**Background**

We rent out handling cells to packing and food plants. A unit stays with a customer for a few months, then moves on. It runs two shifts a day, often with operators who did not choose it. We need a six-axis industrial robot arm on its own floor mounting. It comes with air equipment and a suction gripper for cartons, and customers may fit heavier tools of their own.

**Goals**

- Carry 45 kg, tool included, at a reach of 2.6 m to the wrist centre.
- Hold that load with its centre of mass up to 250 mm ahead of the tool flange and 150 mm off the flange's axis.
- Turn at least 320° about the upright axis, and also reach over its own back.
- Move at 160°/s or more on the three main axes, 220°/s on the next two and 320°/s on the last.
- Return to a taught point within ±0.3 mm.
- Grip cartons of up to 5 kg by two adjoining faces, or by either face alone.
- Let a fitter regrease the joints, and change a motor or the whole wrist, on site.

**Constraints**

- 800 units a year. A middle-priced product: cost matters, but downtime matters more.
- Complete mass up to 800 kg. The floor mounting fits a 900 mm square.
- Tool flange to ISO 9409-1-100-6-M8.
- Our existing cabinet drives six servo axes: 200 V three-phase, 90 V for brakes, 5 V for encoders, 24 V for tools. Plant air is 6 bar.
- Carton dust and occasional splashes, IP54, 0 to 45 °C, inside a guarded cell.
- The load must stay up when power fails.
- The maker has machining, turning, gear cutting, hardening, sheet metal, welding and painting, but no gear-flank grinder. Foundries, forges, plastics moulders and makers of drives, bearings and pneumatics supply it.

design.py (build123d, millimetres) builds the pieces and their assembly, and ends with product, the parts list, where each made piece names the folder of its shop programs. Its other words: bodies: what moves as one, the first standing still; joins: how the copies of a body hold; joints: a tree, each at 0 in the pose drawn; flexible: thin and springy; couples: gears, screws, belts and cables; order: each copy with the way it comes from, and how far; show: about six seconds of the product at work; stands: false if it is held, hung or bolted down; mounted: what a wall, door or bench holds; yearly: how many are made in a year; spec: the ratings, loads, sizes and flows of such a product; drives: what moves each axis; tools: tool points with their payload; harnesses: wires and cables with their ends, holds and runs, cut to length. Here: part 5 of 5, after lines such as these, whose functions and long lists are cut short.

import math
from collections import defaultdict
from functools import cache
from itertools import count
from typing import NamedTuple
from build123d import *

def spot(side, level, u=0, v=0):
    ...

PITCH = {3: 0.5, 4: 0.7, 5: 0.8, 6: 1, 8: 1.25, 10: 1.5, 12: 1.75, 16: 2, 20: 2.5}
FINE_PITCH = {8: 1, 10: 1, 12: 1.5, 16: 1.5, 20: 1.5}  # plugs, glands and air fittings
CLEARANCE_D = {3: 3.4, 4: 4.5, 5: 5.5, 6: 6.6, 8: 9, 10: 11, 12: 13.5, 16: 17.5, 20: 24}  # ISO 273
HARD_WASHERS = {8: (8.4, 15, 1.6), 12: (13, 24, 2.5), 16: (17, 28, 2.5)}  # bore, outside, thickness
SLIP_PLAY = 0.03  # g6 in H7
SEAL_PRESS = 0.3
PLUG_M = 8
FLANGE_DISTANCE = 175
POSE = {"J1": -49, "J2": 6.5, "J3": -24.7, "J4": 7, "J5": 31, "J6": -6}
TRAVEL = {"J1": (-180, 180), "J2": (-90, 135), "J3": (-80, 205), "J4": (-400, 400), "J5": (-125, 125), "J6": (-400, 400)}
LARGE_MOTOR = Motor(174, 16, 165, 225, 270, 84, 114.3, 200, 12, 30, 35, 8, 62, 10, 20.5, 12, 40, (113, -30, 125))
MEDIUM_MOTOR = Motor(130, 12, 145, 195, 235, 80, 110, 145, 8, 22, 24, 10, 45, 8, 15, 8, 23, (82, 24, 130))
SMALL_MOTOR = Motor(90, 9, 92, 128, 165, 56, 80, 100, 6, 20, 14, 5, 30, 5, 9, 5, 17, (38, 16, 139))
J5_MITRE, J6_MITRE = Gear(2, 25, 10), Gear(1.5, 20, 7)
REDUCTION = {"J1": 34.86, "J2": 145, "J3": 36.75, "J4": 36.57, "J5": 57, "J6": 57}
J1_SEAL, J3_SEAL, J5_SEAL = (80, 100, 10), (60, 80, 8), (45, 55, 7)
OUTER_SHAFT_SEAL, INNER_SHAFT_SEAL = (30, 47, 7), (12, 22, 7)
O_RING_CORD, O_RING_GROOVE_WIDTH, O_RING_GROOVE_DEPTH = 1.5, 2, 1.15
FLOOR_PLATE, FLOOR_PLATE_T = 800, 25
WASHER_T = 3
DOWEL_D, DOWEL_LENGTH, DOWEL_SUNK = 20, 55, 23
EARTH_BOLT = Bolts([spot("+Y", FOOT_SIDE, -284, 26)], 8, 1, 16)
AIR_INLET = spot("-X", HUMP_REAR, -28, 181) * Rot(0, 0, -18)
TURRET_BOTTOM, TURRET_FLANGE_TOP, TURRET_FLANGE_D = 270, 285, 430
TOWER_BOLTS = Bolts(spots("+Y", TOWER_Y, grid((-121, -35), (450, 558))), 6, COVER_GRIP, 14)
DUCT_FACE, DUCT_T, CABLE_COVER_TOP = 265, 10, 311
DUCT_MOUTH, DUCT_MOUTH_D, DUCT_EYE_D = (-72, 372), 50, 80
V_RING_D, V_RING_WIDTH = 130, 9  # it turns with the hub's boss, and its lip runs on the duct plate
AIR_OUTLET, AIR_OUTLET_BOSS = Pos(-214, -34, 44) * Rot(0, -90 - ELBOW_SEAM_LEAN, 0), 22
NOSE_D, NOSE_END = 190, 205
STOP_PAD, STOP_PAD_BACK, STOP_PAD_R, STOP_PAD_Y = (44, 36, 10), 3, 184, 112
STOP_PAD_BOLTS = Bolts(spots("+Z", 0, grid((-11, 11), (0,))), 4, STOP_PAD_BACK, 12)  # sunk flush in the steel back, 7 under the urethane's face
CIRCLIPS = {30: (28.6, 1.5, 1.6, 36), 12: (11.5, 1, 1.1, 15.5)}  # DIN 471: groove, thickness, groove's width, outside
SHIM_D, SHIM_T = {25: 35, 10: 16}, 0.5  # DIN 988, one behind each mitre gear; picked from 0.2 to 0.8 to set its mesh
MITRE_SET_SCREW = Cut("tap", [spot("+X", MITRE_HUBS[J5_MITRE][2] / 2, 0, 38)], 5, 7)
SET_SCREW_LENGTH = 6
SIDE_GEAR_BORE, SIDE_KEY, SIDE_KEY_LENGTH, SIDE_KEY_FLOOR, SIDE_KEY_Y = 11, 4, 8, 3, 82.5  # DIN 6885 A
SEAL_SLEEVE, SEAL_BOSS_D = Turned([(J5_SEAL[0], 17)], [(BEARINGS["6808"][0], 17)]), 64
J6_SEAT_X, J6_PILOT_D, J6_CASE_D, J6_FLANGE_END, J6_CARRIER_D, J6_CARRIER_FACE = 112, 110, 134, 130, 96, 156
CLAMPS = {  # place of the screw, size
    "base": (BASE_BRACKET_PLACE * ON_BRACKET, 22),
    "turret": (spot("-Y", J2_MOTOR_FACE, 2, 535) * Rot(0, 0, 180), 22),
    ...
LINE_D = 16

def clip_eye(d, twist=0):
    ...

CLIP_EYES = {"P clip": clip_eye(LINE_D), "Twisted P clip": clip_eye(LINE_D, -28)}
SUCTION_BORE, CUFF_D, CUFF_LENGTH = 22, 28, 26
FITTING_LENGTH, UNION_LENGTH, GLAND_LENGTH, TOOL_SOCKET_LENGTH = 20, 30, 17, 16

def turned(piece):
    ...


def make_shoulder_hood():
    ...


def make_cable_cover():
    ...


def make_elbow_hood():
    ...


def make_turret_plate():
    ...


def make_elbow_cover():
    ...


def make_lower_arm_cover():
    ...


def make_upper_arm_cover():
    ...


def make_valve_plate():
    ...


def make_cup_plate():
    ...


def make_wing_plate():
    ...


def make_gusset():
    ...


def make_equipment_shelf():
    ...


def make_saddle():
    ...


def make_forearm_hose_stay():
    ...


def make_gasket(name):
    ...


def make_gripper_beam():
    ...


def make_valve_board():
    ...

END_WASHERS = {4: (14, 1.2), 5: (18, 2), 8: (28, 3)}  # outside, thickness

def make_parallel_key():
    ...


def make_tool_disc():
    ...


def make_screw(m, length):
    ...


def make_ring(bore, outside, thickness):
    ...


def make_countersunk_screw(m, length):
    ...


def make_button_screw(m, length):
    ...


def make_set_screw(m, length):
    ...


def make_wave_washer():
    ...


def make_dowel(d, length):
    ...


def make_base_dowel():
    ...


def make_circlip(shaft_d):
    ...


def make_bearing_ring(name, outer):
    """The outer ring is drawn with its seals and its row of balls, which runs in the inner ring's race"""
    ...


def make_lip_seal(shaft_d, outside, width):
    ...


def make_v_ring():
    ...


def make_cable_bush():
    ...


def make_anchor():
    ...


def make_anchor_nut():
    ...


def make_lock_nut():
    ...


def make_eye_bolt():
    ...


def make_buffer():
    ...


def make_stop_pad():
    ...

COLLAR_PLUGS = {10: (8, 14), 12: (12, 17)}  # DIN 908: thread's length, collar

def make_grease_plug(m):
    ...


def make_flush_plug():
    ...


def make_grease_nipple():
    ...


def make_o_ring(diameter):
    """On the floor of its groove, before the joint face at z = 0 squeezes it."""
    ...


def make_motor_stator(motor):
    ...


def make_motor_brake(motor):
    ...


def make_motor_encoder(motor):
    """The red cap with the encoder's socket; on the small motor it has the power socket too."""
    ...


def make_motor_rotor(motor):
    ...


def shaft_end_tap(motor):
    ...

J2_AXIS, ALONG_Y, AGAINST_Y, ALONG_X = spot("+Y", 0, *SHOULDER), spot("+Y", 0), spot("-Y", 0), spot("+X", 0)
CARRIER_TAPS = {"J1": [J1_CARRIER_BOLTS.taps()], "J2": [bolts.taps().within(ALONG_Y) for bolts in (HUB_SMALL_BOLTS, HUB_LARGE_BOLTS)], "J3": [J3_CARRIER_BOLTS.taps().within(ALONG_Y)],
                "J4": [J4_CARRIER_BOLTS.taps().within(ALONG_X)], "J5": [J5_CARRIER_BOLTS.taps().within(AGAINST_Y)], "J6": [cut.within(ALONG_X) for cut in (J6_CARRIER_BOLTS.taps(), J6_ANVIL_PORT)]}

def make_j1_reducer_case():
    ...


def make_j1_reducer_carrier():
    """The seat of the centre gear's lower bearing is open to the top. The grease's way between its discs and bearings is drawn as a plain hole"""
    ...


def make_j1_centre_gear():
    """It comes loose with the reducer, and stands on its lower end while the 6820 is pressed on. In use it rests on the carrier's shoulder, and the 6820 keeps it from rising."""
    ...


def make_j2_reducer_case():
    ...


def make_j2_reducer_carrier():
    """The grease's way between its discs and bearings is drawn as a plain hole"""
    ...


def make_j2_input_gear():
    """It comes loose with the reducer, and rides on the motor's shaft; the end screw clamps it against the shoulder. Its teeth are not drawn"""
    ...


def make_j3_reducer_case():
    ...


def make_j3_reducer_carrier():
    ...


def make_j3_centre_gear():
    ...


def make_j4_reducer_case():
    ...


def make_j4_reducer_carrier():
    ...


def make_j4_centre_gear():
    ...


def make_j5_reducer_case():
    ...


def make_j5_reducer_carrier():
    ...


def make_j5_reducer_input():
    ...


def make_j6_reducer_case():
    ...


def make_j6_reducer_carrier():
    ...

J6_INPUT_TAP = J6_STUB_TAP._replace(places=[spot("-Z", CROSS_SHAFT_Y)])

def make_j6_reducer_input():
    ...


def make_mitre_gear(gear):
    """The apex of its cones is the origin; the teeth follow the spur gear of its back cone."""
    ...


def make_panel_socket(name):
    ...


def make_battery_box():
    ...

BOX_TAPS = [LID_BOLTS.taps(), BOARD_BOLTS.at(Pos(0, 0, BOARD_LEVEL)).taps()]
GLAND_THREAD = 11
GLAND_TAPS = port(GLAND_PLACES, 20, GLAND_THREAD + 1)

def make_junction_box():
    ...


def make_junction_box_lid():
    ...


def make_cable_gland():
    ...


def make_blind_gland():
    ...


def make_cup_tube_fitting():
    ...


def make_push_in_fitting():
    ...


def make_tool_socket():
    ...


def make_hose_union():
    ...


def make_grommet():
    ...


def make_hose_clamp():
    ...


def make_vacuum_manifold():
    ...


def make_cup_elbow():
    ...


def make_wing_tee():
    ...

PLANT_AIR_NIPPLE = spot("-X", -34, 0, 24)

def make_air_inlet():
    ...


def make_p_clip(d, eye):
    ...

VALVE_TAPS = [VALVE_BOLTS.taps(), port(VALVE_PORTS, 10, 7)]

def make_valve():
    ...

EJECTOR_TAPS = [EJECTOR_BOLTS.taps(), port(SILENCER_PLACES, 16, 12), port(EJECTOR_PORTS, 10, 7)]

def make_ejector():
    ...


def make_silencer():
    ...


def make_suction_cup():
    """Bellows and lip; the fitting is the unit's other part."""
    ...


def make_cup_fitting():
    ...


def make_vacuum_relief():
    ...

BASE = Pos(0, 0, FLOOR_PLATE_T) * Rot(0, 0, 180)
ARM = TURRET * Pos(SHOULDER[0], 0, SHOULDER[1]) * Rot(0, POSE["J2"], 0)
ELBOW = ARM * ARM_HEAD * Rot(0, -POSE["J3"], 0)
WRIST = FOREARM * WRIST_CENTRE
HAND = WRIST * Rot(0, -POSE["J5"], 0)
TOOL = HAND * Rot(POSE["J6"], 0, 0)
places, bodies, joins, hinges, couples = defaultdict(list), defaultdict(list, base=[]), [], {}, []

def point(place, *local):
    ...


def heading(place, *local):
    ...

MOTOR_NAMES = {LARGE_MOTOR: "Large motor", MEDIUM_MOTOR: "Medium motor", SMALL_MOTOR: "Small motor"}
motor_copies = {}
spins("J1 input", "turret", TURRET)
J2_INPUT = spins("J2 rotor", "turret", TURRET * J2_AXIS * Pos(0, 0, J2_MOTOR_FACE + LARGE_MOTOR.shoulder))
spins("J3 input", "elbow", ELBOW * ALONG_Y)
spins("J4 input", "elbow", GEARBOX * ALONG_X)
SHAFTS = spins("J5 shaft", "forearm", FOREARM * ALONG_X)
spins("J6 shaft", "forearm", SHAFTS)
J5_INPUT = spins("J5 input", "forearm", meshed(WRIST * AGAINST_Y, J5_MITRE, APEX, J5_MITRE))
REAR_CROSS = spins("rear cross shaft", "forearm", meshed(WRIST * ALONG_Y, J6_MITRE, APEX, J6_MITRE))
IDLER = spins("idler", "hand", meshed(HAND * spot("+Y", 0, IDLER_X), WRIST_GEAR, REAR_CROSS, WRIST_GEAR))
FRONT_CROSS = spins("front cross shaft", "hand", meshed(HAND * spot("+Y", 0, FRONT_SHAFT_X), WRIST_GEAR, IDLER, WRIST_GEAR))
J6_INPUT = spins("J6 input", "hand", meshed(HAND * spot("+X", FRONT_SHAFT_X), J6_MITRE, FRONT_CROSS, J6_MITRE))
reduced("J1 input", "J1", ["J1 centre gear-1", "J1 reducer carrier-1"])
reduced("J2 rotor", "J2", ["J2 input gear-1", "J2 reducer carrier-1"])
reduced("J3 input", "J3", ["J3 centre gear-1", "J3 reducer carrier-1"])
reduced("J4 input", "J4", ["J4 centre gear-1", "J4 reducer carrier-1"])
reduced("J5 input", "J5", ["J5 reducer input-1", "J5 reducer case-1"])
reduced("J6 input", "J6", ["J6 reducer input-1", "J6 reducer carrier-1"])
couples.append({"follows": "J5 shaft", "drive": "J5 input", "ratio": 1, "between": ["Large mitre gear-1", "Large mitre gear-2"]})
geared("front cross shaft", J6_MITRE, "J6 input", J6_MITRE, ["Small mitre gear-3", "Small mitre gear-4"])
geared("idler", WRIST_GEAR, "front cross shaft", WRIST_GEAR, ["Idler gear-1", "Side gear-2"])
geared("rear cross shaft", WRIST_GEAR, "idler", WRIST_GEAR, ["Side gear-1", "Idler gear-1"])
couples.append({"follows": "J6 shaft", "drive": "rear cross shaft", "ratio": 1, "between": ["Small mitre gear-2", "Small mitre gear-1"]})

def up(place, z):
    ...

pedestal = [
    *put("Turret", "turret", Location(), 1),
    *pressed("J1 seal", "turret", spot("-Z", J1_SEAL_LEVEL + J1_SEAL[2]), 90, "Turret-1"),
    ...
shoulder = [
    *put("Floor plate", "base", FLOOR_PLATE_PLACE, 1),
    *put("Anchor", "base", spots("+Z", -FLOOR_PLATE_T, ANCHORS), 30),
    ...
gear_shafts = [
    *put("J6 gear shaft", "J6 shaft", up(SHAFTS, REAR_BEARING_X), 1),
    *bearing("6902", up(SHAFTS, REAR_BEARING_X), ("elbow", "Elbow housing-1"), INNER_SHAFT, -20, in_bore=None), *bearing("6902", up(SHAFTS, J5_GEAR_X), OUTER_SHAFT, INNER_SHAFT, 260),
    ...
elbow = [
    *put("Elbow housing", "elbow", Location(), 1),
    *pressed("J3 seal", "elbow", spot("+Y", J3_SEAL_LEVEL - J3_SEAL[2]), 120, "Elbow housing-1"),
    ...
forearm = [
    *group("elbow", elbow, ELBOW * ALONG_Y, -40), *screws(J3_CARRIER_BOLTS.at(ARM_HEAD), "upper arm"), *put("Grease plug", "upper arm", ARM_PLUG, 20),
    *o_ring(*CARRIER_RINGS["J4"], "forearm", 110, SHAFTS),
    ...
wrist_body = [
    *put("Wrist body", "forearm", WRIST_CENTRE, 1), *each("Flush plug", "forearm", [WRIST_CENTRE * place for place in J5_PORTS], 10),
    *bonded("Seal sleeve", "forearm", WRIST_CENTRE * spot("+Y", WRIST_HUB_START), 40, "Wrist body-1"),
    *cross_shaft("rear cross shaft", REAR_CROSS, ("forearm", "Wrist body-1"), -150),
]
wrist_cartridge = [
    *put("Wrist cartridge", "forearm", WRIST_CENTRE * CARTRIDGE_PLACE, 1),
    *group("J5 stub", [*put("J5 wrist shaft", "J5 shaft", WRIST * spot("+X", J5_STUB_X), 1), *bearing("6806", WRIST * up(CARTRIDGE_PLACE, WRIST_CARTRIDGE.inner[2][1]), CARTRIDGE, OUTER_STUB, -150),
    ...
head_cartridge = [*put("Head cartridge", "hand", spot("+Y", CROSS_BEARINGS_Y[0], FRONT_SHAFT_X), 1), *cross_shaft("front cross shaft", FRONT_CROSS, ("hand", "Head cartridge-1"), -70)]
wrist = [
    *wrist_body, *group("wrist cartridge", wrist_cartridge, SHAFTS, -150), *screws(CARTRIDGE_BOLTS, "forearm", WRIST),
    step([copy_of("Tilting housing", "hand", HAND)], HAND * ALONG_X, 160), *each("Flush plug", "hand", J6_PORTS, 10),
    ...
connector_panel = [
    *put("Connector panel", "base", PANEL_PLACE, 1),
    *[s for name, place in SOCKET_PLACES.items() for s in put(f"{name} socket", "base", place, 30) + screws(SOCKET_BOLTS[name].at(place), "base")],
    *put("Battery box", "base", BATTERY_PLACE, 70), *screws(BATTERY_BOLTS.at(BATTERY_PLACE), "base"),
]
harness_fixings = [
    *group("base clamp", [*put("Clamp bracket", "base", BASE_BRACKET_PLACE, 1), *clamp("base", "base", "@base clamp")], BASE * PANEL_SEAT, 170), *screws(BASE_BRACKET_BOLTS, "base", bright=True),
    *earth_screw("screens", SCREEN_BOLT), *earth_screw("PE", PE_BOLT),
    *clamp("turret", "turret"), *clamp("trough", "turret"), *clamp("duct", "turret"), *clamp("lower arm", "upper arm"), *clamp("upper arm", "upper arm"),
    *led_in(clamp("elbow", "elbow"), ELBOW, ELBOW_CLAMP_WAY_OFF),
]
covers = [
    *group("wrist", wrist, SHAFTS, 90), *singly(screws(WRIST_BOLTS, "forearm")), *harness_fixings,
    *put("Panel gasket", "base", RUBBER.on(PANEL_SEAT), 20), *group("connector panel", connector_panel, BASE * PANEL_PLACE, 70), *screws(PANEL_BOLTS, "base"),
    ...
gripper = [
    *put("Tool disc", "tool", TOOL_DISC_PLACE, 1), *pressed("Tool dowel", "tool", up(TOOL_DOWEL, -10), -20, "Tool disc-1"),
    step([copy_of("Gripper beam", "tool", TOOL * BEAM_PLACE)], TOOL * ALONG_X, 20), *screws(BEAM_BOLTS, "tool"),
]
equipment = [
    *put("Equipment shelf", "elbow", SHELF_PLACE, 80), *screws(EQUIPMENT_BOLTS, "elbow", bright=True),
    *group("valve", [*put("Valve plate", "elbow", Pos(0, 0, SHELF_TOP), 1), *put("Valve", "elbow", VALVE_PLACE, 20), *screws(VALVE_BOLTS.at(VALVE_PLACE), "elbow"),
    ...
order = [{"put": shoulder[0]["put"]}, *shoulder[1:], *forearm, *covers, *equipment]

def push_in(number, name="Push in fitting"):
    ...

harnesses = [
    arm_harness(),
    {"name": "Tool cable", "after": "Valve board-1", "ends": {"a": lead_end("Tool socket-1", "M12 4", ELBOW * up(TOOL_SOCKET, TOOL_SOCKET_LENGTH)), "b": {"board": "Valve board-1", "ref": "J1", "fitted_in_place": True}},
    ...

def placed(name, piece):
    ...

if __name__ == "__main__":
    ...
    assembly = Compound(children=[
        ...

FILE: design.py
        *placed("Cable cover", make_cable_cover()),  # Cable cover
        *placed("Shoulder hood", make_shoulder_hood()),  # Shoulder hood
        *placed("Base cover", make_turret_plate()),  # Base cover
        *placed("Elbow cover", make_elbow_cover()),  # Elbow cover
        *placed("Lower arm cover", make_lower_arm_cover()),  # Lower arm cover
        *placed("Upper arm cover", make_upper_arm_cover()),  # Upper arm cover
        *placed("Elbow hood", make_elbow_hood()),  # Elbow hood
        *placed("Tool disc", make_tool_disc()),  # Tool disc
        *placed("Gripper beam", make_gripper_beam()),  # Gripper beam
        *placed("Equipment shelf", make_equipment_shelf()),  # Equipment shelf
        *placed("Valve plate", make_valve_plate()),  # Valve plate
        *placed("Valve board", make_valve_board()),  # Valve board
        *placed("Saddle", make_saddle()),  # Saddle
        *placed("Forearm hose stay", make_forearm_hose_stay()),  # Forearm hose stay
        *placed("Cup plate", make_cup_plate()),  # Cup plate
        *placed("Wing plate", make_wing_plate()),  # Wing plate
        *placed("Gusset", make_gusset()),  # Gusset
        *placed("Panel gasket", make_gasket("Panel")),  # Panel gasket
        *placed("Shoulder gasket", make_gasket("Shoulder")),  # Shoulder gasket
        *placed("Turret plate gasket", make_gasket("Turret plate")),  # Turret plate gasket
        *placed("Elbow cover gasket", make_gasket("Elbow cover")),  # Elbow cover gasket
        *placed("Lower cover gasket", make_gasket("Lower cover")),  # Lower cover gasket
        *placed("Upper cover gasket", make_gasket("Upper cover")),  # Upper cover gasket
        *placed("Seam gasket", make_gasket("Seam")),  # Seam gasket
        *placed("Back gasket", make_gasket("Back")),  # Back gasket
        *placed("Front gasket", make_gasket("Front")),  # Front gasket
        *placed("V ring", make_v_ring()),  # V ring
        *placed("Cable bush", make_cable_bush()),  # Cable bush
        *placed("J1 seal", make_lip_seal(*J1_SEAL)),  # J1 seal
        *placed("Bearing 6820 outer", make_bearing_ring("6820", outer=True)),  # Bearing 6820 outer
        *placed("Bearing 6820 inner", make_bearing_ring("6820", outer=False)),  # Bearing 6820 inner
        *placed("O ring 300", make_o_ring(300)),  # O ring 300
        *placed("J1 reducer case", make_j1_reducer_case()),  # J1 reducer case
        *placed("J1 reducer carrier", make_j1_reducer_carrier()),  # J1 reducer carrier
        *placed("J1 centre gear", make_j1_centre_gear()),  # J1 centre gear
        *placed("O ring 86", make_o_ring(86)),  # O ring 86
        *placed("O ring 12", make_o_ring(12)),  # O ring 12
        *placed("Anchor", make_anchor()),  # Anchor
        *placed("Anchor washer", make_ring(21, 56, 4)),  # Anchor washer
        *placed("Anchor nut", make_anchor_nut()),  # Anchor nut
        *placed("Base dowel", make_base_dowel()),  # Base dowel
        *placed("Foot washer", make_ring(21, 37, WASHER_T)),  # Foot washer
        *placed("Eye bolt", make_eye_bolt()),  # Eye bolt
        *placed("Earth washer", make_ring(8.4, 16, EARTH_BOLT.grip)),  # Earth washer
        *placed("Air inlet", make_air_inlet()),  # Air inlet
        *placed("Medium motor stator", make_motor_stator(MEDIUM_MOTOR)),  # Medium motor stator
        *placed("Medium motor rotor", make_motor_rotor(MEDIUM_MOTOR)),  # Medium motor rotor
        *placed("Medium motor brake", make_motor_brake(MEDIUM_MOTOR)),  # Medium motor brake
        *placed("Medium motor encoder", make_motor_encoder(MEDIUM_MOTOR)),  # Medium motor encoder
        *placed("End washer M8", make_ring(CLEARANCE_D[8], *END_WASHERS[8])),  # End washer M8
        *placed("O ring 110", make_o_ring(110)),  # O ring 110
        *placed("Buffer", make_buffer()),  # Buffer
        *placed("Turret plate screw", make_button_screw(TOWER_BOLTS.m, TOWER_BOLTS.length)),  # Turret plate screw
        *placed("Large grease plug", make_grease_plug(12)),  # Large grease plug
        *placed("Flush plug", make_flush_plug()),  # Flush plug
        *placed("Grease nipple", make_grease_nipple()),  # Grease nipple
        *placed("O ring 284", make_o_ring(284)),  # O ring 284
        *placed("J2 reducer case", make_j2_reducer_case()),  # J2 reducer case
        *placed("J2 reducer carrier", make_j2_reducer_carrier()),  # J2 reducer carrier
        *placed("J2 input gear", make_j2_input_gear()),  # J2 input gear
        *placed("O ring 114", make_o_ring(LARGE_MOTOR.pilot_d)),  # O ring 114
        *placed("Large motor stator", make_motor_stator(LARGE_MOTOR)),  # Large motor stator
        *placed("Large motor rotor", make_motor_rotor(LARGE_MOTOR)),  # Large motor rotor
        *placed("Large motor brake", make_motor_brake(LARGE_MOTOR)),  # Large motor brake
        *placed("Large motor encoder", make_motor_encoder(LARGE_MOTOR)),  # Large motor encoder
        *placed("J3 seal", make_lip_seal(*J3_SEAL)),  # J3 seal
        *placed("Bearing 6816 outer", make_bearing_ring("6816", outer=True)),  # Bearing 6816 outer
        *placed("Bearing 6816 inner", make_bearing_ring("6816", outer=False)),  # Bearing 6816 inner
        *placed("O ring 200", make_o_ring(200)),  # O ring 200
        *placed("J3 reducer case", make_j3_reducer_case()),  # J3 reducer case
        *placed("J3 reducer carrier", make_j3_reducer_carrier()),  # J3 reducer carrier
        *placed("J3 centre gear", make_j3_centre_gear()),  # J3 centre gear
        *placed("O ring 66", make_o_ring(66)),  # O ring 66
        *placed("O ring 10", make_o_ring(10)),  # O ring 10
        *placed("Bearing 6902 outer", make_bearing_ring("6902", outer=True)),  # Bearing 6902 outer
        *placed("Bearing 6902 inner", make_bearing_ring("6902", outer=False)),  # Bearing 6902 inner
        *placed("Bearing 6801 outer", make_bearing_ring("6801", outer=True)),  # Bearing 6801 outer
        *placed("Bearing 6801 inner", make_bearing_ring("6801", outer=False)),  # Bearing 6801 inner
        *placed("O ring 140", make_o_ring(140)),  # O ring 140
        *placed("J4 reducer case", make_j4_reducer_case()),  # J4 reducer case
        *placed("J4 reducer carrier", make_j4_reducer_carrier()),  # J4 reducer carrier
        *placed("J4 centre gear", make_j4_centre_gear()),  # J4 centre gear
        *placed("Bearing 6806 outer", make_bearing_ring("6806", outer=True)),  # Bearing 6806 outer
        *placed("Bearing 6806 inner", make_bearing_ring("6806", outer=False)),  # Bearing 6806 inner
        *placed("Small motor stator", make_motor_stator(SMALL_MOTOR)),  # Small motor stator
        *placed("Small motor rotor", make_motor_rotor(SMALL_MOTOR)),  # Small motor rotor
        *placed("Small motor brake", make_motor_brake(SMALL_MOTOR)),  # Small motor brake
        *placed("Small motor encoder", make_motor_encoder(SMALL_MOTOR)),  # Small motor encoder
        *placed("End washer M5", make_ring(CLEARANCE_D[5], *END_WASHERS[5])),  # End washer M5
        *placed("O ring 80", make_o_ring(80)),  # O ring 80
        *placed("Stop pad", make_stop_pad()),  # Stop pad
        *placed("Stop pad screw", make_countersunk_screw(STOP_PAD_BOLTS.m, STOP_PAD_BOLTS.length)),  # Stop pad screw
        *placed("Grease plug", make_grease_plug(10)),  # Grease plug
        *placed("Tool socket", make_tool_socket()),  # Tool socket
        *placed("Outer shaft seal", make_lip_seal(*OUTER_SHAFT_SEAL)),  # Outer shaft seal
        *placed("Inner shaft seal", make_lip_seal(*INNER_SHAFT_SEAL)),  # Inner shaft seal
        *placed("J5 seal", make_lip_seal(*J5_SEAL)),  # J5 seal
        *placed("Seal sleeve", turned(SEAL_SLEEVE)),  # Seal sleeve
        *placed("Bearing 6001 outer", make_bearing_ring("6001", outer=True)),  # Bearing 6001 outer
        *placed("Bearing 6001 inner", make_bearing_ring("6001", outer=False)),  # Bearing 6001 inner
        *placed("Wave washer", make_wave_washer()),  # Wave washer
        *placed("Parallel key", make_parallel_key()),  # Parallel key
        *placed("Shim 10", make_ring(10 + SLIP_PLAY, SHIM_D[10], SHIM_T)),  # Shim 10
        *placed("Shim 25", make_ring(25 + SLIP_PLAY, SHIM_D[25], SHIM_T)),  # Shim 25
        *placed("Set screw", make_set_screw(MITRE_SET_SCREW.d, SET_SCREW_LENGTH)),  # Set screw
        *placed("Hardened washer M8", make_ring(*HARD_WASHERS[8])),  # Hardened washer M8
        *placed("Hardened washer M12", make_ring(*HARD_WASHERS[12])),  # Hardened washer M12
        *placed("Hardened washer M16", make_ring(*HARD_WASHERS[16])),  # Hardened washer M16
        *placed("Bearing 6901 outer", make_bearing_ring("6901", outer=True)),  # Bearing 6901 outer
        *placed("Bearing 6901 inner", make_bearing_ring("6901", outer=False)),  # Bearing 6901 inner
        *placed("Small mitre gear", make_mitre_gear(J6_MITRE)),  # Small mitre gear
        *placed("Circlip 30", make_circlip(30)),  # Circlip 30
        *placed("Large mitre gear", make_mitre_gear(J5_MITRE)),  # Large mitre gear
        *placed("Circlip 12", make_circlip(12)),  # Circlip 12
        *placed("O ring 72", make_o_ring(72)),  # O ring 72
        *placed("O ring 130", make_o_ring(130)),  # O ring 130
        *placed("J5 reducer case", make_j5_reducer_case()),  # J5 reducer case
        *placed("J5 reducer carrier", make_j5_reducer_carrier()),  # J5 reducer carrier
        *placed("J5 reducer input", make_j5_reducer_input()),  # J5 reducer input
        *placed("J6 reducer case", make_j6_reducer_case()),  # J6 reducer case
        *placed("J6 reducer carrier", make_j6_reducer_carrier()),  # J6 reducer carrier
        *placed("J6 reducer input", make_j6_reducer_input()),  # J6 reducer input
        *placed("Bearing 6808 outer", make_bearing_ring("6808", outer=True)),  # Bearing 6808 outer
        *placed("Bearing 6808 inner", make_bearing_ring("6808", outer=False)),  # Bearing 6808 inner
        *placed("End washer M4", make_ring(CLEARANCE_D[4], *END_WASHERS[4])),  # End washer M4
        *placed("Signal socket", make_panel_socket("Signal")),  # Signal socket
        *placed("Power socket", make_panel_socket("Power")),  # Power socket
        *placed("Battery box", make_battery_box()),  # Battery box
        *placed("P clip", make_p_clip(LINE_D, CLIP_EYES["P clip"])),  # P clip
        *placed("Twisted P clip", make_p_clip(LINE_D, CLIP_EYES["Twisted P clip"])),  # Twisted P clip
        *placed("Harness clamp 22", make_p_clip(22, clip_eye(22))),  # Harness clamp 22
        *placed("Harness clamp 15", make_p_clip(15, clip_eye(15))),  # Harness clamp 15
        *placed("Grommet", make_grommet()),  # Grommet
        *placed("Hose union", make_hose_union()),  # Hose union
        *placed("Tool dowel", make_dowel(8, 20)),  # Tool dowel
        *placed("Valve", make_valve()),  # Valve
        *placed("Push in fitting", make_push_in_fitting()),  # Push in fitting
        *placed("Junction box", make_junction_box()),  # Junction box
        *placed("Blind gland", make_blind_gland()),  # Blind gland
        *placed("Cable gland", make_cable_gland()),  # Cable gland
        *placed("Junction box lid", make_junction_box_lid()),  # Junction box lid
        *placed("Ejector", make_ejector()),  # Ejector
        *placed("Silencer", make_silencer()),  # Silencer
        *placed("Lock nut", make_lock_nut()),  # Lock nut
        *placed("Vacuum relief", make_vacuum_relief()),  # Vacuum relief
        *placed("Vacuum manifold", make_vacuum_manifold()),  # Vacuum manifold
        *placed("Cup fitting", make_cup_fitting()),  # Cup fitting
        *placed("Suction cup", make_suction_cup()),  # Suction cup
        *placed("Cup tube fitting", make_cup_tube_fitting()),  # Cup tube fitting
        *placed("Cup elbow", make_cup_elbow()),  # Cup elbow
        *placed("Wing tee", make_wing_tee()),  # Wing tee
        *placed("Hose cuff", make_ring(SUCTION_BORE - SEAL_PRESS, CUFF_D, CUFF_LENGTH)),  # Hose cuff
        *placed("Hose clamp", make_hose_clamp()),  # Hose clamp
        *placed("Screw M3x6", make_screw(3, 6)),  # Screw M3x6
        *placed("Screw M4x6", make_screw(4, 6)),  # Screw M4x6
        *placed("Screw M4x8", make_screw(4, 8)),  # Screw M4x8
        *placed("Screw M4x10", make_screw(4, 10)),  # Screw M4x10
        *placed("Screw M5x12", make_screw(5, 12)),  # Screw M5x12
        *placed("Screw M5x16", make_screw(5, 16)),  # Screw M5x16
        *placed("Screw M5x28", make_screw(5, 28)),  # Screw M5x28
        *placed("Bright screw M6x10", make_screw(6, 10)),  # Bright screw M6x10
        *placed("Screw M6x12", make_screw(6, 12)),  # Screw M6x12
        *placed("Screw M6x14", make_screw(6, 14)),  # Screw M6x14
        *placed("Bright screw M6x14", make_screw(6, 14)),  # Bright screw M6x14
        *placed("Screw M6x16", make_screw(6, 16)),  # Screw M6x16
        *placed("Bright screw M6x16", make_screw(6, 16)),  # Bright screw M6x16
        *placed("Screw M6x20", make_screw(6, 20)),  # Screw M6x20
        *placed("Screw M6x25", make_screw(6, 25)),  # Screw M6x25
        *placed("Bright screw M6x25", make_screw(6, 25)),  # Bright screw M6x25
        *placed("Screw M6x35", make_screw(6, 35)),  # Screw M6x35
        *placed("Screw M6x60", make_screw(6, 60)),  # Screw M6x60
        *placed("Bright screw M8x16", make_screw(8, 16)),  # Bright screw M8x16
        *placed("Screw M8x20", make_screw(8, 20)),  # Screw M8x20
        *placed("Screw M8x22", make_screw(8, 22)),  # Screw M8x22
        *placed("Screw M8x25", make_screw(8, 25)),  # Screw M8x25
        *placed("Screw M8x28", make_screw(8, 28)),  # Screw M8x28
        *placed("Screw M8x30", make_screw(8, 30)),  # Screw M8x30
        *placed("Screw M8x35", make_screw(8, 35)),  # Screw M8x35
        *placed("Screw M8x45", make_screw(8, 45)),  # Screw M8x45
        *placed("Screw M10x20", make_screw(10, 20)),  # Screw M10x20
        *placed("Screw M10x40", make_screw(10, 40)),  # Screw M10x40
        *placed("Screw M12x30", make_screw(12, 30)),  # Screw M12x30
        *placed("Screw M12x35", make_screw(12, 35)),  # Screw M12x35
        *placed("Screw M12x40", make_screw(12, 40)),  # Screw M12x40
        *placed("Screw M12x45", make_screw(12, 45)),  # Screw M12x45
        *placed("Screw M12x50", make_screw(12, 50)),  # Screw M12x50
        *placed("Screw M12x90", make_screw(12, 90)),  # Screw M12x90
        *placed("Screw M16x50", make_screw(16, 50)),  # Screw M16x50
        *placed("Screw M16x60", make_screw(16, 60)),  # Screw M16x60
        *placed("Bright screw M20x55", make_screw(20, 55)),  # Bright screw M20x55
    ])

# ---- The product

YELLOW, GREY = "#f4d000 paint", "#484b4f paint"
CAST_ALUMINIUM, BAR_ALUMINIUM, SHEET_ALUMINIUM = "aluminium A356", "aluminium 6061-T6", "aluminium 5052-H32"  # the foundry treats the A356 links to T6 before they are machined
MILD_STEEL, GEAR_STEEL, SHAFT_STEEL = "mild steel S235", "case-hardening steel 16MnCr5", "alloy steel 42CrMo4"


def made(material, finish, *names):
    return {name: {"folder": name.lower().replace(" ", "_"), "material": material, "finish": finish} for name in names}


def bought(name, material, finish, grams, *threads):
    return {"bought": name, "material": material, "finish": finish, "grams": grams, **({"threads": list(threads)} if threads else {})}


def tapped(*cuts):
    return [{"male": False, "d": cut.d, "pitch": cut.pitch, "from": point(place), "to": point(place, 0, 0, -cut.depth)} for cut in cuts for place in cut.places]


def stud(m, start, end=0):
    return {"male": True, "d": m, "pitch": PITCH[m], "from": [0, 0, start], "to": [0, 0, end]}


def fine_stud(m, length):
    return {**stud(m, -length), "pitch": FINE_PITCH[m]}


def motor_pieces(motor, name, kilograms):
    prefix, (stator, rotor, brake, encoder) = MOTOR_NAMES[motor], (1000 * kg for kg in kilograms)
    return {f"{prefix} stator": bought(name, "steel", "black paint", stator), f"{prefix} rotor": bought(name, "steel", "steel", rotor, *tapped(shaft_end_tap(motor))),
            f"{prefix} brake": bought(name, "steel", "black paint", brake), f"{prefix} encoder": bought(name, "PA6-GF30", "#c0281e plastic", encoder)}


def reducer_pieces(joint, kind, input_name, kilograms, *input_taps):
    name, (case, carrier, gear) = f"{kind}, {REDUCTION[joint]}:1, with main bearings and output seal", (1000 * kg for kg in kilograms)
    return {f"{joint} reducer case": bought(name, "steel", "steel" if joint == "J3" else "black paint", case), f"{joint} reducer carrier": bought(name, "steel", "steel", carrier, *tapped(*CARRIER_TAPS[joint])),
            f"{joint} {input_name}": bought(name, "steel", "ground steel", gear, *tapped(*input_taps))}


def bearing_pieces(size, name, grams):
    return {f"Bearing {size} {ring}": bought(name, "bearing steel", "ground steel", share * grams) for ring, share in (("outer", 0.7), ("inner", 0.3))}


def main_axis(name, on, moves, place):
    return {"name": name, "type": "hinge", "on": on, "moves": moves, "at": point(place), "axis": heading(place), "range": [end - POSE[name] for end in TRAVEL[name]]}


def drive(joint, rated, peak, speed, **coupling):
    return {"joint": joint, "by": list(motor_copies[joint][2:4]), "rated": rated, "peak": peak, "speed": speed, "brake": True, **coupling}


product = {
    "name": "Six-axis industrial robot arm, 45 kg at 2.6 m",
    "yearly": 800,
    "pieces": {
        **made("cast iron", GREY, "Base"),
        **made("ductile iron", YELLOW, "Turret"),
        **made(CAST_ALUMINIUM, YELLOW, "Shoulder hood", "Cable cover", "Upper arm", "Elbow housing", "Elbow hood", "Forearm", "Wrist body", "Tilting housing", "Gear case"),
        **made(MILD_STEEL, "#57524b paint", "Floor plate"),
        **made(MILD_STEEL, GREY, "Connector panel"),
        **made(MILD_STEEL, YELLOW, "Turret plate", "Lower arm cover", "Upper arm cover", "Elbow cover", "Gear cover", "Dog bracket"),
        "Base cover": made(MILD_STEEL, GREY, "Turret plate")["Turret plate"],
        **made(MILD_STEEL, "zinc steel", "Clamp bracket", "Forearm hose stay"),
        **made(MILD_STEEL, "black paint", "Saddle", "Wrist hose stay"),
        **made(SHEET_ALUMINIUM, "aluminium", "Equipment shelf", "Valve plate"),
        **made(BAR_ALUMINIUM, YELLOW, "Duct plate", "Forearm adapter"),
        **made(BAR_ALUMINIUM, "aluminium", "Cup plate", "Wing plate", "Gusset", "Gripper beam", "Tool disc", "Wrist cartridge"),
        **made(BAR_ALUMINIUM, "black paint", "J5 cap"),
        # Flanks are hobbed and hardened, with backlash for what the quench moves; the shop has no gear grinder
        **made(GEAR_STEEL, "steel", "J1 pinion", "J3 pinion", "J4 pinion", "J5 pinion", "J6 pinion", "Side gear", "Idler gear"),
        **made(SHAFT_STEEL, "steel", "J5 gear shaft", "J6 gear shaft", "J5 wrist shaft", "J6 wrist shaft", "Cross shaft", "Idler pin"),
        **made(SHAFT_STEEL, "blackened steel", "J5 drive tube", "J6 drive tube"),
        **made("steel C45", "steel", "J1 cable pipe", "J3 cable pipe", "Head cartridge", "Bearing spacer"),
        **made("steel C45", "blackened steel", "Tool flange"),
        **made("steel C45", YELLOW, "Dog pin"),
        **made("FR4", "green plastic", "Valve board"),
        **made("rubber NBR", "black rubber", "Panel gasket", "Shoulder gasket", "Seam gasket", "Back gasket", "Front gasket"),  # the elbow's three are self-adhesive
        **made("foam", "black rubber", "Turret plate gasket", "Lower cover gasket", "Upper cover gasket", "Elbow cover gasket"),  # closed-cell chloroprene
        **motor_pieces(LARGE_MOTOR, "AC servo motor 200 V 5.5 kW, 30 N m, 4000 rpm, IP65, with 90 V brake and absolute encoder", (17, 6.5, 5, 0.5)),
        **motor_pieces(MEDIUM_MOTOR, "AC servo motor 200 V 2.7 kW, 12 N m, 4000 rpm, IP65, with 90 V brake and absolute encoder", (8.2, 3.3, 2.2, 0.4)),
        **motor_pieces(SMALL_MOTOR, "AC servo motor 200 V 1 kW, 4 N m, 5000 rpm, IP65, with 90 V brake and absolute encoder", (2.9, 1, 1, 0.3)),
        **reducer_pieces("J1", "hollow cycloidal reducer 1960 N m", "centre gear", (24, 29, 6)),
        **reducer_pieces("J2", "cycloidal reducer 3724 N m", "input gear", (14, 29, 0.8)),
        **reducer_pieces("J3", "hollow cycloidal reducer 1176 N m", "centre gear", (7.5, 9.5, 3.4)),
        # J4's is built to order: forearm and load tilt it with 840 N m at rest and 1660 N m at 7 rad/s2 of J3
        **reducer_pieces("J4", "hollow cycloidal reducer 265 N m, for a tilting moment of 1660 N m and 3320 N m at a stop", "centre gear", (3.6, 4.6, 1.9)),
        **reducer_pieces("J5", "cycloidal reducer 400 N m", "reducer input", (2.2, 3.6, 0.4)),
        **reducer_pieces("J6", "cycloidal reducer 245 N m", "reducer input", (1.4, 2.4, 0.06), J6_INPUT_TAP),
        **bearing_pieces("6820", "thin section bearing 100 x 125 x 13, radial, 18.3 kN", 310), **bearing_pieces("6816", "thin section bearing 80 x 100 x 10, radial, 15 kN", 150),
        **bearing_pieces("6808", "thin section bearing 40 x 52 x 7, radial, 3.4 kN", 30), **bearing_pieces("6806", "thin section bearing 30 x 42 x 7, radial, 2.9 kN", 25),
        **bearing_pieces("6902", "BEARING 6902", 17), **bearing_pieces("6001", "BEARING 6001", 22), **bearing_pieces("6901", "BEARING 6901", 11), **bearing_pieces("6801", "BEARING 6801", 6),
        **{f"{name} seal": bought("rotary shaft seal {} x {} x {}, type A, nbr".format(*size), "rubber", "black rubber", grams)
           for name, size, grams in (("J1", J1_SEAL, 60), ("J3", J3_SEAL, 36), ("J5", J5_SEAL, 12), ("Outer shaft", OUTER_SHAFT_SEAL, 15), ("Inner shaft", INNER_SHAFT_SEAL, 4))},
        "Seal sleeve": bought("hardened inner ring 40 x 45 x 17, plunge ground for a lip seal", "bearing steel", "ground steel", 44),
        "V ring": bought(f"V-ring seal V-{V_RING_D} A, nbr", "rubber", "black rubber", 16),
        "Cable bush": bought(f"rubber cable bush for an {DUCT_EYE_D} mm hole, {DUCT_T} deep", "rubber", "black rubber", 15),
        **{name: bought(f"O-ring {name.split()[-1]} x {O_RING_CORD}, nbr 70", "rubber", "black rubber", round(int(name.split()[-1]) / 140, 1)) for name in places if name.startswith("O ring")},
        "Large mitre gear": bought("mitre bevel gear, module 2, 25 teeth, hardened and ground", "steel", "ground steel", 130, *tapped(MITRE_SET_SCREW)),
        "Small mitre gear": bought("mitre bevel gear, module 1.5, 20 teeth, hardened and ground", "steel", "ground steel", 25),
        **{f"Shim {d}": bought(f"shim ring {d} x {outside} x {SHIM_T}, steel, DIN 988", "steel", "steel", round((outside ** 2 - d ** 2) * SHIM_T / 162, 1)) for d, outside in SHIM_D.items()},
        "Set screw": {"bought": f"ISO4026 M{MITRE_SET_SCREW.d}x{SET_SCREW_LENGTH}", "finish": "blackened steel"},

        "Parallel key": bought(f"parallel key DIN6885 A {SIDE_KEY} x {SIDE_KEY} x {SIDE_KEY_LENGTH}, steel C45", "steel C45", "steel", 0.9),
        "Wave washer": {**bought("wave spring washer for bearings 6001 and 6902, 27.6 x 23 x 0.3, 40 N", "spring steel", "steel", 0.43), "flexible": True},
        **{f"Hardened washer M{m}": bought(f"hardened washer M{m}, {d} x {t}, 45 HRC", "steel", "blackened steel", round((d * d - bore * bore) * t / 162, 1)) for m, (bore, d, t) in HARD_WASHERS.items()},
        # Black screws are class 12.9, bright ones 8.8; all go in with a medium thread locker, which also seals them.
        **{name: {"bought": f"ISO4762 {name.split()[-1]}", "finish": "zinc steel" if name.startswith("Bright") else "blackened steel"} for name in places if "crew M" in name},
        **{f"End washer M{m}": bought(f"large washer M{m}, {d} x {t}", "steel", "blackened steel", round(d * d * t / 180, 1)) for m, (d, t) in END_WASHERS.items()},
        **{f"Circlip {d}": {**bought(f"shaft circlip DIN 471 {d} x {t}, groove {bore} x {width}", "spring steel", "blackened steel", round(d * d / 230, 1)), "flexible": True} for d, (bore, t, width, _) in CIRCLIPS.items()},
        "Anchor": bought("wedge anchor M20", "steel", "zinc steel", 130, stud(20, 10, FLOOR_PLATE_T + 34)),
        "Anchor washer": bought("large washer M20, 56 x 4", "steel", "zinc steel", 66),
        "Anchor nut": {"bought": "ISO4032 M20", "finish": "zinc steel"},
        "Lock nut": {"bought": "ISO7040 M5", "finish": "zinc steel"},
        "Foot washer": {"bought": "ISO7089 M20", "finish": "zinc steel"},
        "Earth washer": bought("contact washer M8", "steel", "zinc steel", 1),
        "Base dowel": bought(f"pull dowel ISO 8735 {DOWEL_D} x {DOWEL_LENGTH}, with an M10 thread", "steel", "steel", 120),
        "Tool dowel": {"bought": "ISO2338 8x20"},
        "Eye bolt": bought("eye bolt DIN580 M12, 340 kg, steel C15E, zinc-plated", "forged steel C15E", "zinc steel", 163, stud(12, -20.5)),
        "Buffer": bought("urethane stop buffer 54 x 24, M12 stud", "rubber", "black rubber", 95, stud(12, -16)),
        "Stop pad": bought("stop pad {} x {} x {}, urethane of 95 Shore A bonded to a {} mm steel back".format(*STOP_PAD, STOP_PAD_BACK), "rubber", "black rubber", 48),
        "Turret plate screw": {"bought": f"ISO7380 M{TOWER_BOLTS.m}x{TOWER_BOLTS.length}", "finish": "zinc steel"},
        "Stop pad screw": {"bought": f"ISO10642 M{STOP_PAD_BOLTS.m}x{STOP_PAD_BOLTS.length}", "finish": "blackened steel"},
        "Grease plug": bought("screw plug DIN 908 M10x1, coated with sealant", "steel", "zinc steel", 7, fine_stud(10, COLLAR_PLUGS[10][0])),
        "Large grease plug": bought("screw plug DIN 908 M12x1.5, coated with sealant", "steel", "blackened steel", 13, fine_stud(12, COLLAR_PLUGS[12][0])),
        "Flush plug": bought("taper plug DIN 906 M8x1, coated with sealant", "steel", "zinc steel", 2, fine_stud(PLUG_M, PLUG_M)),
        "Grease nipple": bought("grease nipple DIN 71412 A M8x1", "steel", "zinc steel", 4, fine_stud(PLUG_M, 5.5)),
        "Signal socket": bought("heavy-duty bulkhead connector 16 B, IP65, 72 pins, 10 A, 250 V", "aluminium", "grey paint", 210),
        "Power socket": bought("heavy-duty bulkhead connector 24 B, IP65, modular: 4 pins 70 A, 8 pins 40 A, 24 pins 10 A, 250 V", "aluminium", "grey paint", 330),
        "Battery box": bought("panel battery box with four 1.5 V D cells, 6 V, and a 1 A fuse", "ABS", "black plastic", 680),
        "Tool socket": bought("M12 panel socket, 4 pins, M16 thread", "brass", "nickel", 35, fine_stud(16, TOOL_SOCKET_LENGTH)),
        "Hose union": bought("bulkhead push-in union, 16 mm hose to 8 mm tube, M16", "brass", "nickel", 70, fine_stud(16, AIR_OUTLET_BOSS)),
        "Grommet": bought("grommet for an 18 mm hole in a 5 mm wall", "rubber", "black rubber", 2),
        "Vacuum manifold": bought(f"vacuum manifold, {SUCTION_BORE} mm spigot, five push-in ports, M10 stud", "aluminium", "aluminium", 140, fine_stud(10, 10)),
        "Air inlet": bought("tee on a blind stud, with a plug nipple and a quick coupler for 16 mm hose", "brass", "blackened steel", 280, fine_stud(16, 16)),
        **{name: bought(f"{name} 16 mm, band 12 wide, rubber-lined steel, M6", "steel", "black rubber", 9) for name in CLIP_EYES},
        **{f"Harness clamp {d}": bought(f"P clip {d} mm, band 12 wide, rubber-lined steel, M6", "steel", "black rubber", round(0.55 * d)) for _, d in CLAMPS.values()},
        "Junction box": bought("junction box 150 x 100 x 82, IP65", "aluminium", "#9aa3a6 paint", 330, *tapped(*BOX_TAPS, GLAND_TAPS)),
        "Junction box lid": bought("lid of junction box 150 x 100", "aluminium", "#9aa3a6 paint", 85),
        "Cable gland": bought("cable gland M20 with reducing seal for 4 to 7 mm", "PA6", "black plastic", 12, fine_stud(20, GLAND_THREAD)),
        "Blind gland": bought("cable gland M20 with blanking insert", "PA6", "black plastic", 13, fine_stud(20, GLAND_THREAD)),
        "Valve": bought("solenoid valve manifold, two normally open stations, 24 V 4 W", "aluminium", "aluminium", 1100, *tapped(*VALVE_TAPS)),
        "Push in fitting": bought("push-in fitting for 8 mm tube, M10", "brass", "nickel", 16, fine_stud(10, 5)),
        "Cup tube fitting": bought("push-in fitting for 6 mm tube, M10", "brass", "nickel", 12, fine_stud(10, 5)),
        "Cup elbow": bought("swivel push-in elbow for 6 mm tube, M10", "PA6", "black plastic", 9, fine_stud(10, 5)),
        "Wing tee": bought("push-in tee, one 8 mm and two 6 mm tubes, on a blind M10 stud", "PA6", "#d8dadb plastic", 12, fine_stud(10, 5)),
        "Hose cuff": bought(f"screw-on cuff for {SUCTION_BORE} mm spiral hose, polyurethane", "rubber", "#d8dadb plastic", 8),
        "Hose clamp": bought("worm-drive hose clamp 20 to 32, band 9 wide, DIN 3017", "stainless steel 304", "steel", 13),
        "Ejector": bought("multistage vacuum ejector, 6 bar, three modules in two circuits", "aluminium", "#d8dadb paint", 1700, *tapped(*EJECTOR_TAPS)),
        "Silencer": bought("exhaust silencer 28 x 100, M16", "PP", "#d8dadb plastic", 35, fine_stud(16, 10)),
        "Suction cup": bought("bellows suction cup 58 mm, polyurethane, with M10 fitting", "rubber", "#e8b800 plastic", 18),
        "Cup fitting": bought("bellows suction cup 58 mm, polyurethane, with M10 fitting", "PA6", "#0c6b3c plastic", 16, fine_stud(10, 6)),
        "Vacuum relief": bought("vacuum relief, 0.6 bar, with sintered bronze filter, M10 stud", "brass", "bronze", 120, fine_stud(10, 8)),
    },
    "bodies": dict(bodies),
    "joins": joins,
    "joints": [
        main_axis("J1", "base", "turret", up(BASE, TURRET_BOTTOM)), main_axis("J2", "turret", "upper arm", ARM * ALONG_Y), main_axis("J3", "upper arm", "elbow", ELBOW * AGAINST_Y),
        main_axis("J4", "elbow", "forearm", up(SHAFTS, NOSE_END)), main_axis("J5", "forearm", "hand", WRIST * AGAINST_Y), main_axis("J6", "hand", "tool", HAND * spot("+X", J6_SEAT_X)),
        *[{"name": body, "type": "hinge", "on": on, "moves": body, "at": point(place), "axis": heading(place)} for body, (on, place) in hinges.items()],
    ],
    "couples": couples,
    # Motor torque x gearing x efficiency (0.85 for a reducer alone, down to 0.72 behind the five meshes of J6), or the reducer's rating where that is less.
    "drives": [drive("J1", 1150, 4400, 180), drive("J2", 3697, 8500, 165), drive("J3", 1175, 2900, 180), drive("J4", 260, 570, 250),
               drive("J5", 250, 560, 250, **{"with": "J4"}), drive("J6", 165, 360, 360, **{"with": "J5"})],
    "tools": [{"on": "Tool flange-1", "at": point(TOOL, FLANGE_DISTANCE, 0, 0), "payload_kg": 45}],
    "harnesses": harnesses,
    "order": order,
    "show": [{"move": {"J2": 12, "J3": 16, "J5": -4}, "seconds": 1},
             {"move": {"J1": 30, "J2": -14, "J3": 22, "J4": 45, "J5": -40, "J6": 45}, "seconds": 1.4},
             {"move": {"J1": 105, "J2": 26, "J3": 20, "J4": -7, "J5": -84, "J6": 180}, "seconds": 1.8},
             {"move": {"J1": 55, "J2": -8, "J3": 45, "J4": -90, "J5": -128, "J6": 90}, "seconds": 1.4},
             {"move": {"J1": 0, "J2": 0, "J3": 0, "J4": 0, "J5": 0, "J6": 0}, "seconds": 1.6}],
    # It is bolted down inside a guarded cell, which is not drawn: its joints have no guards of their own.
    "stands": False,
    "mounted": ["Floor plate-1", "Anchor-1", "Anchor-2", "Anchor-3", "Anchor-4"],
    "spec": {"grams": 707000,
             "mates": [["Tool flange-1", "PCD 100"]],
             "flows": [{"of": "air", "bar": 6, "in": point(BASE * AIR_INLET * PLANT_AIR_NIPPLE, 0, 0, -3), "out": point(push_in(4)[1], 0, 0, -FITTING_LENGTH), "bore": 4}]},
}
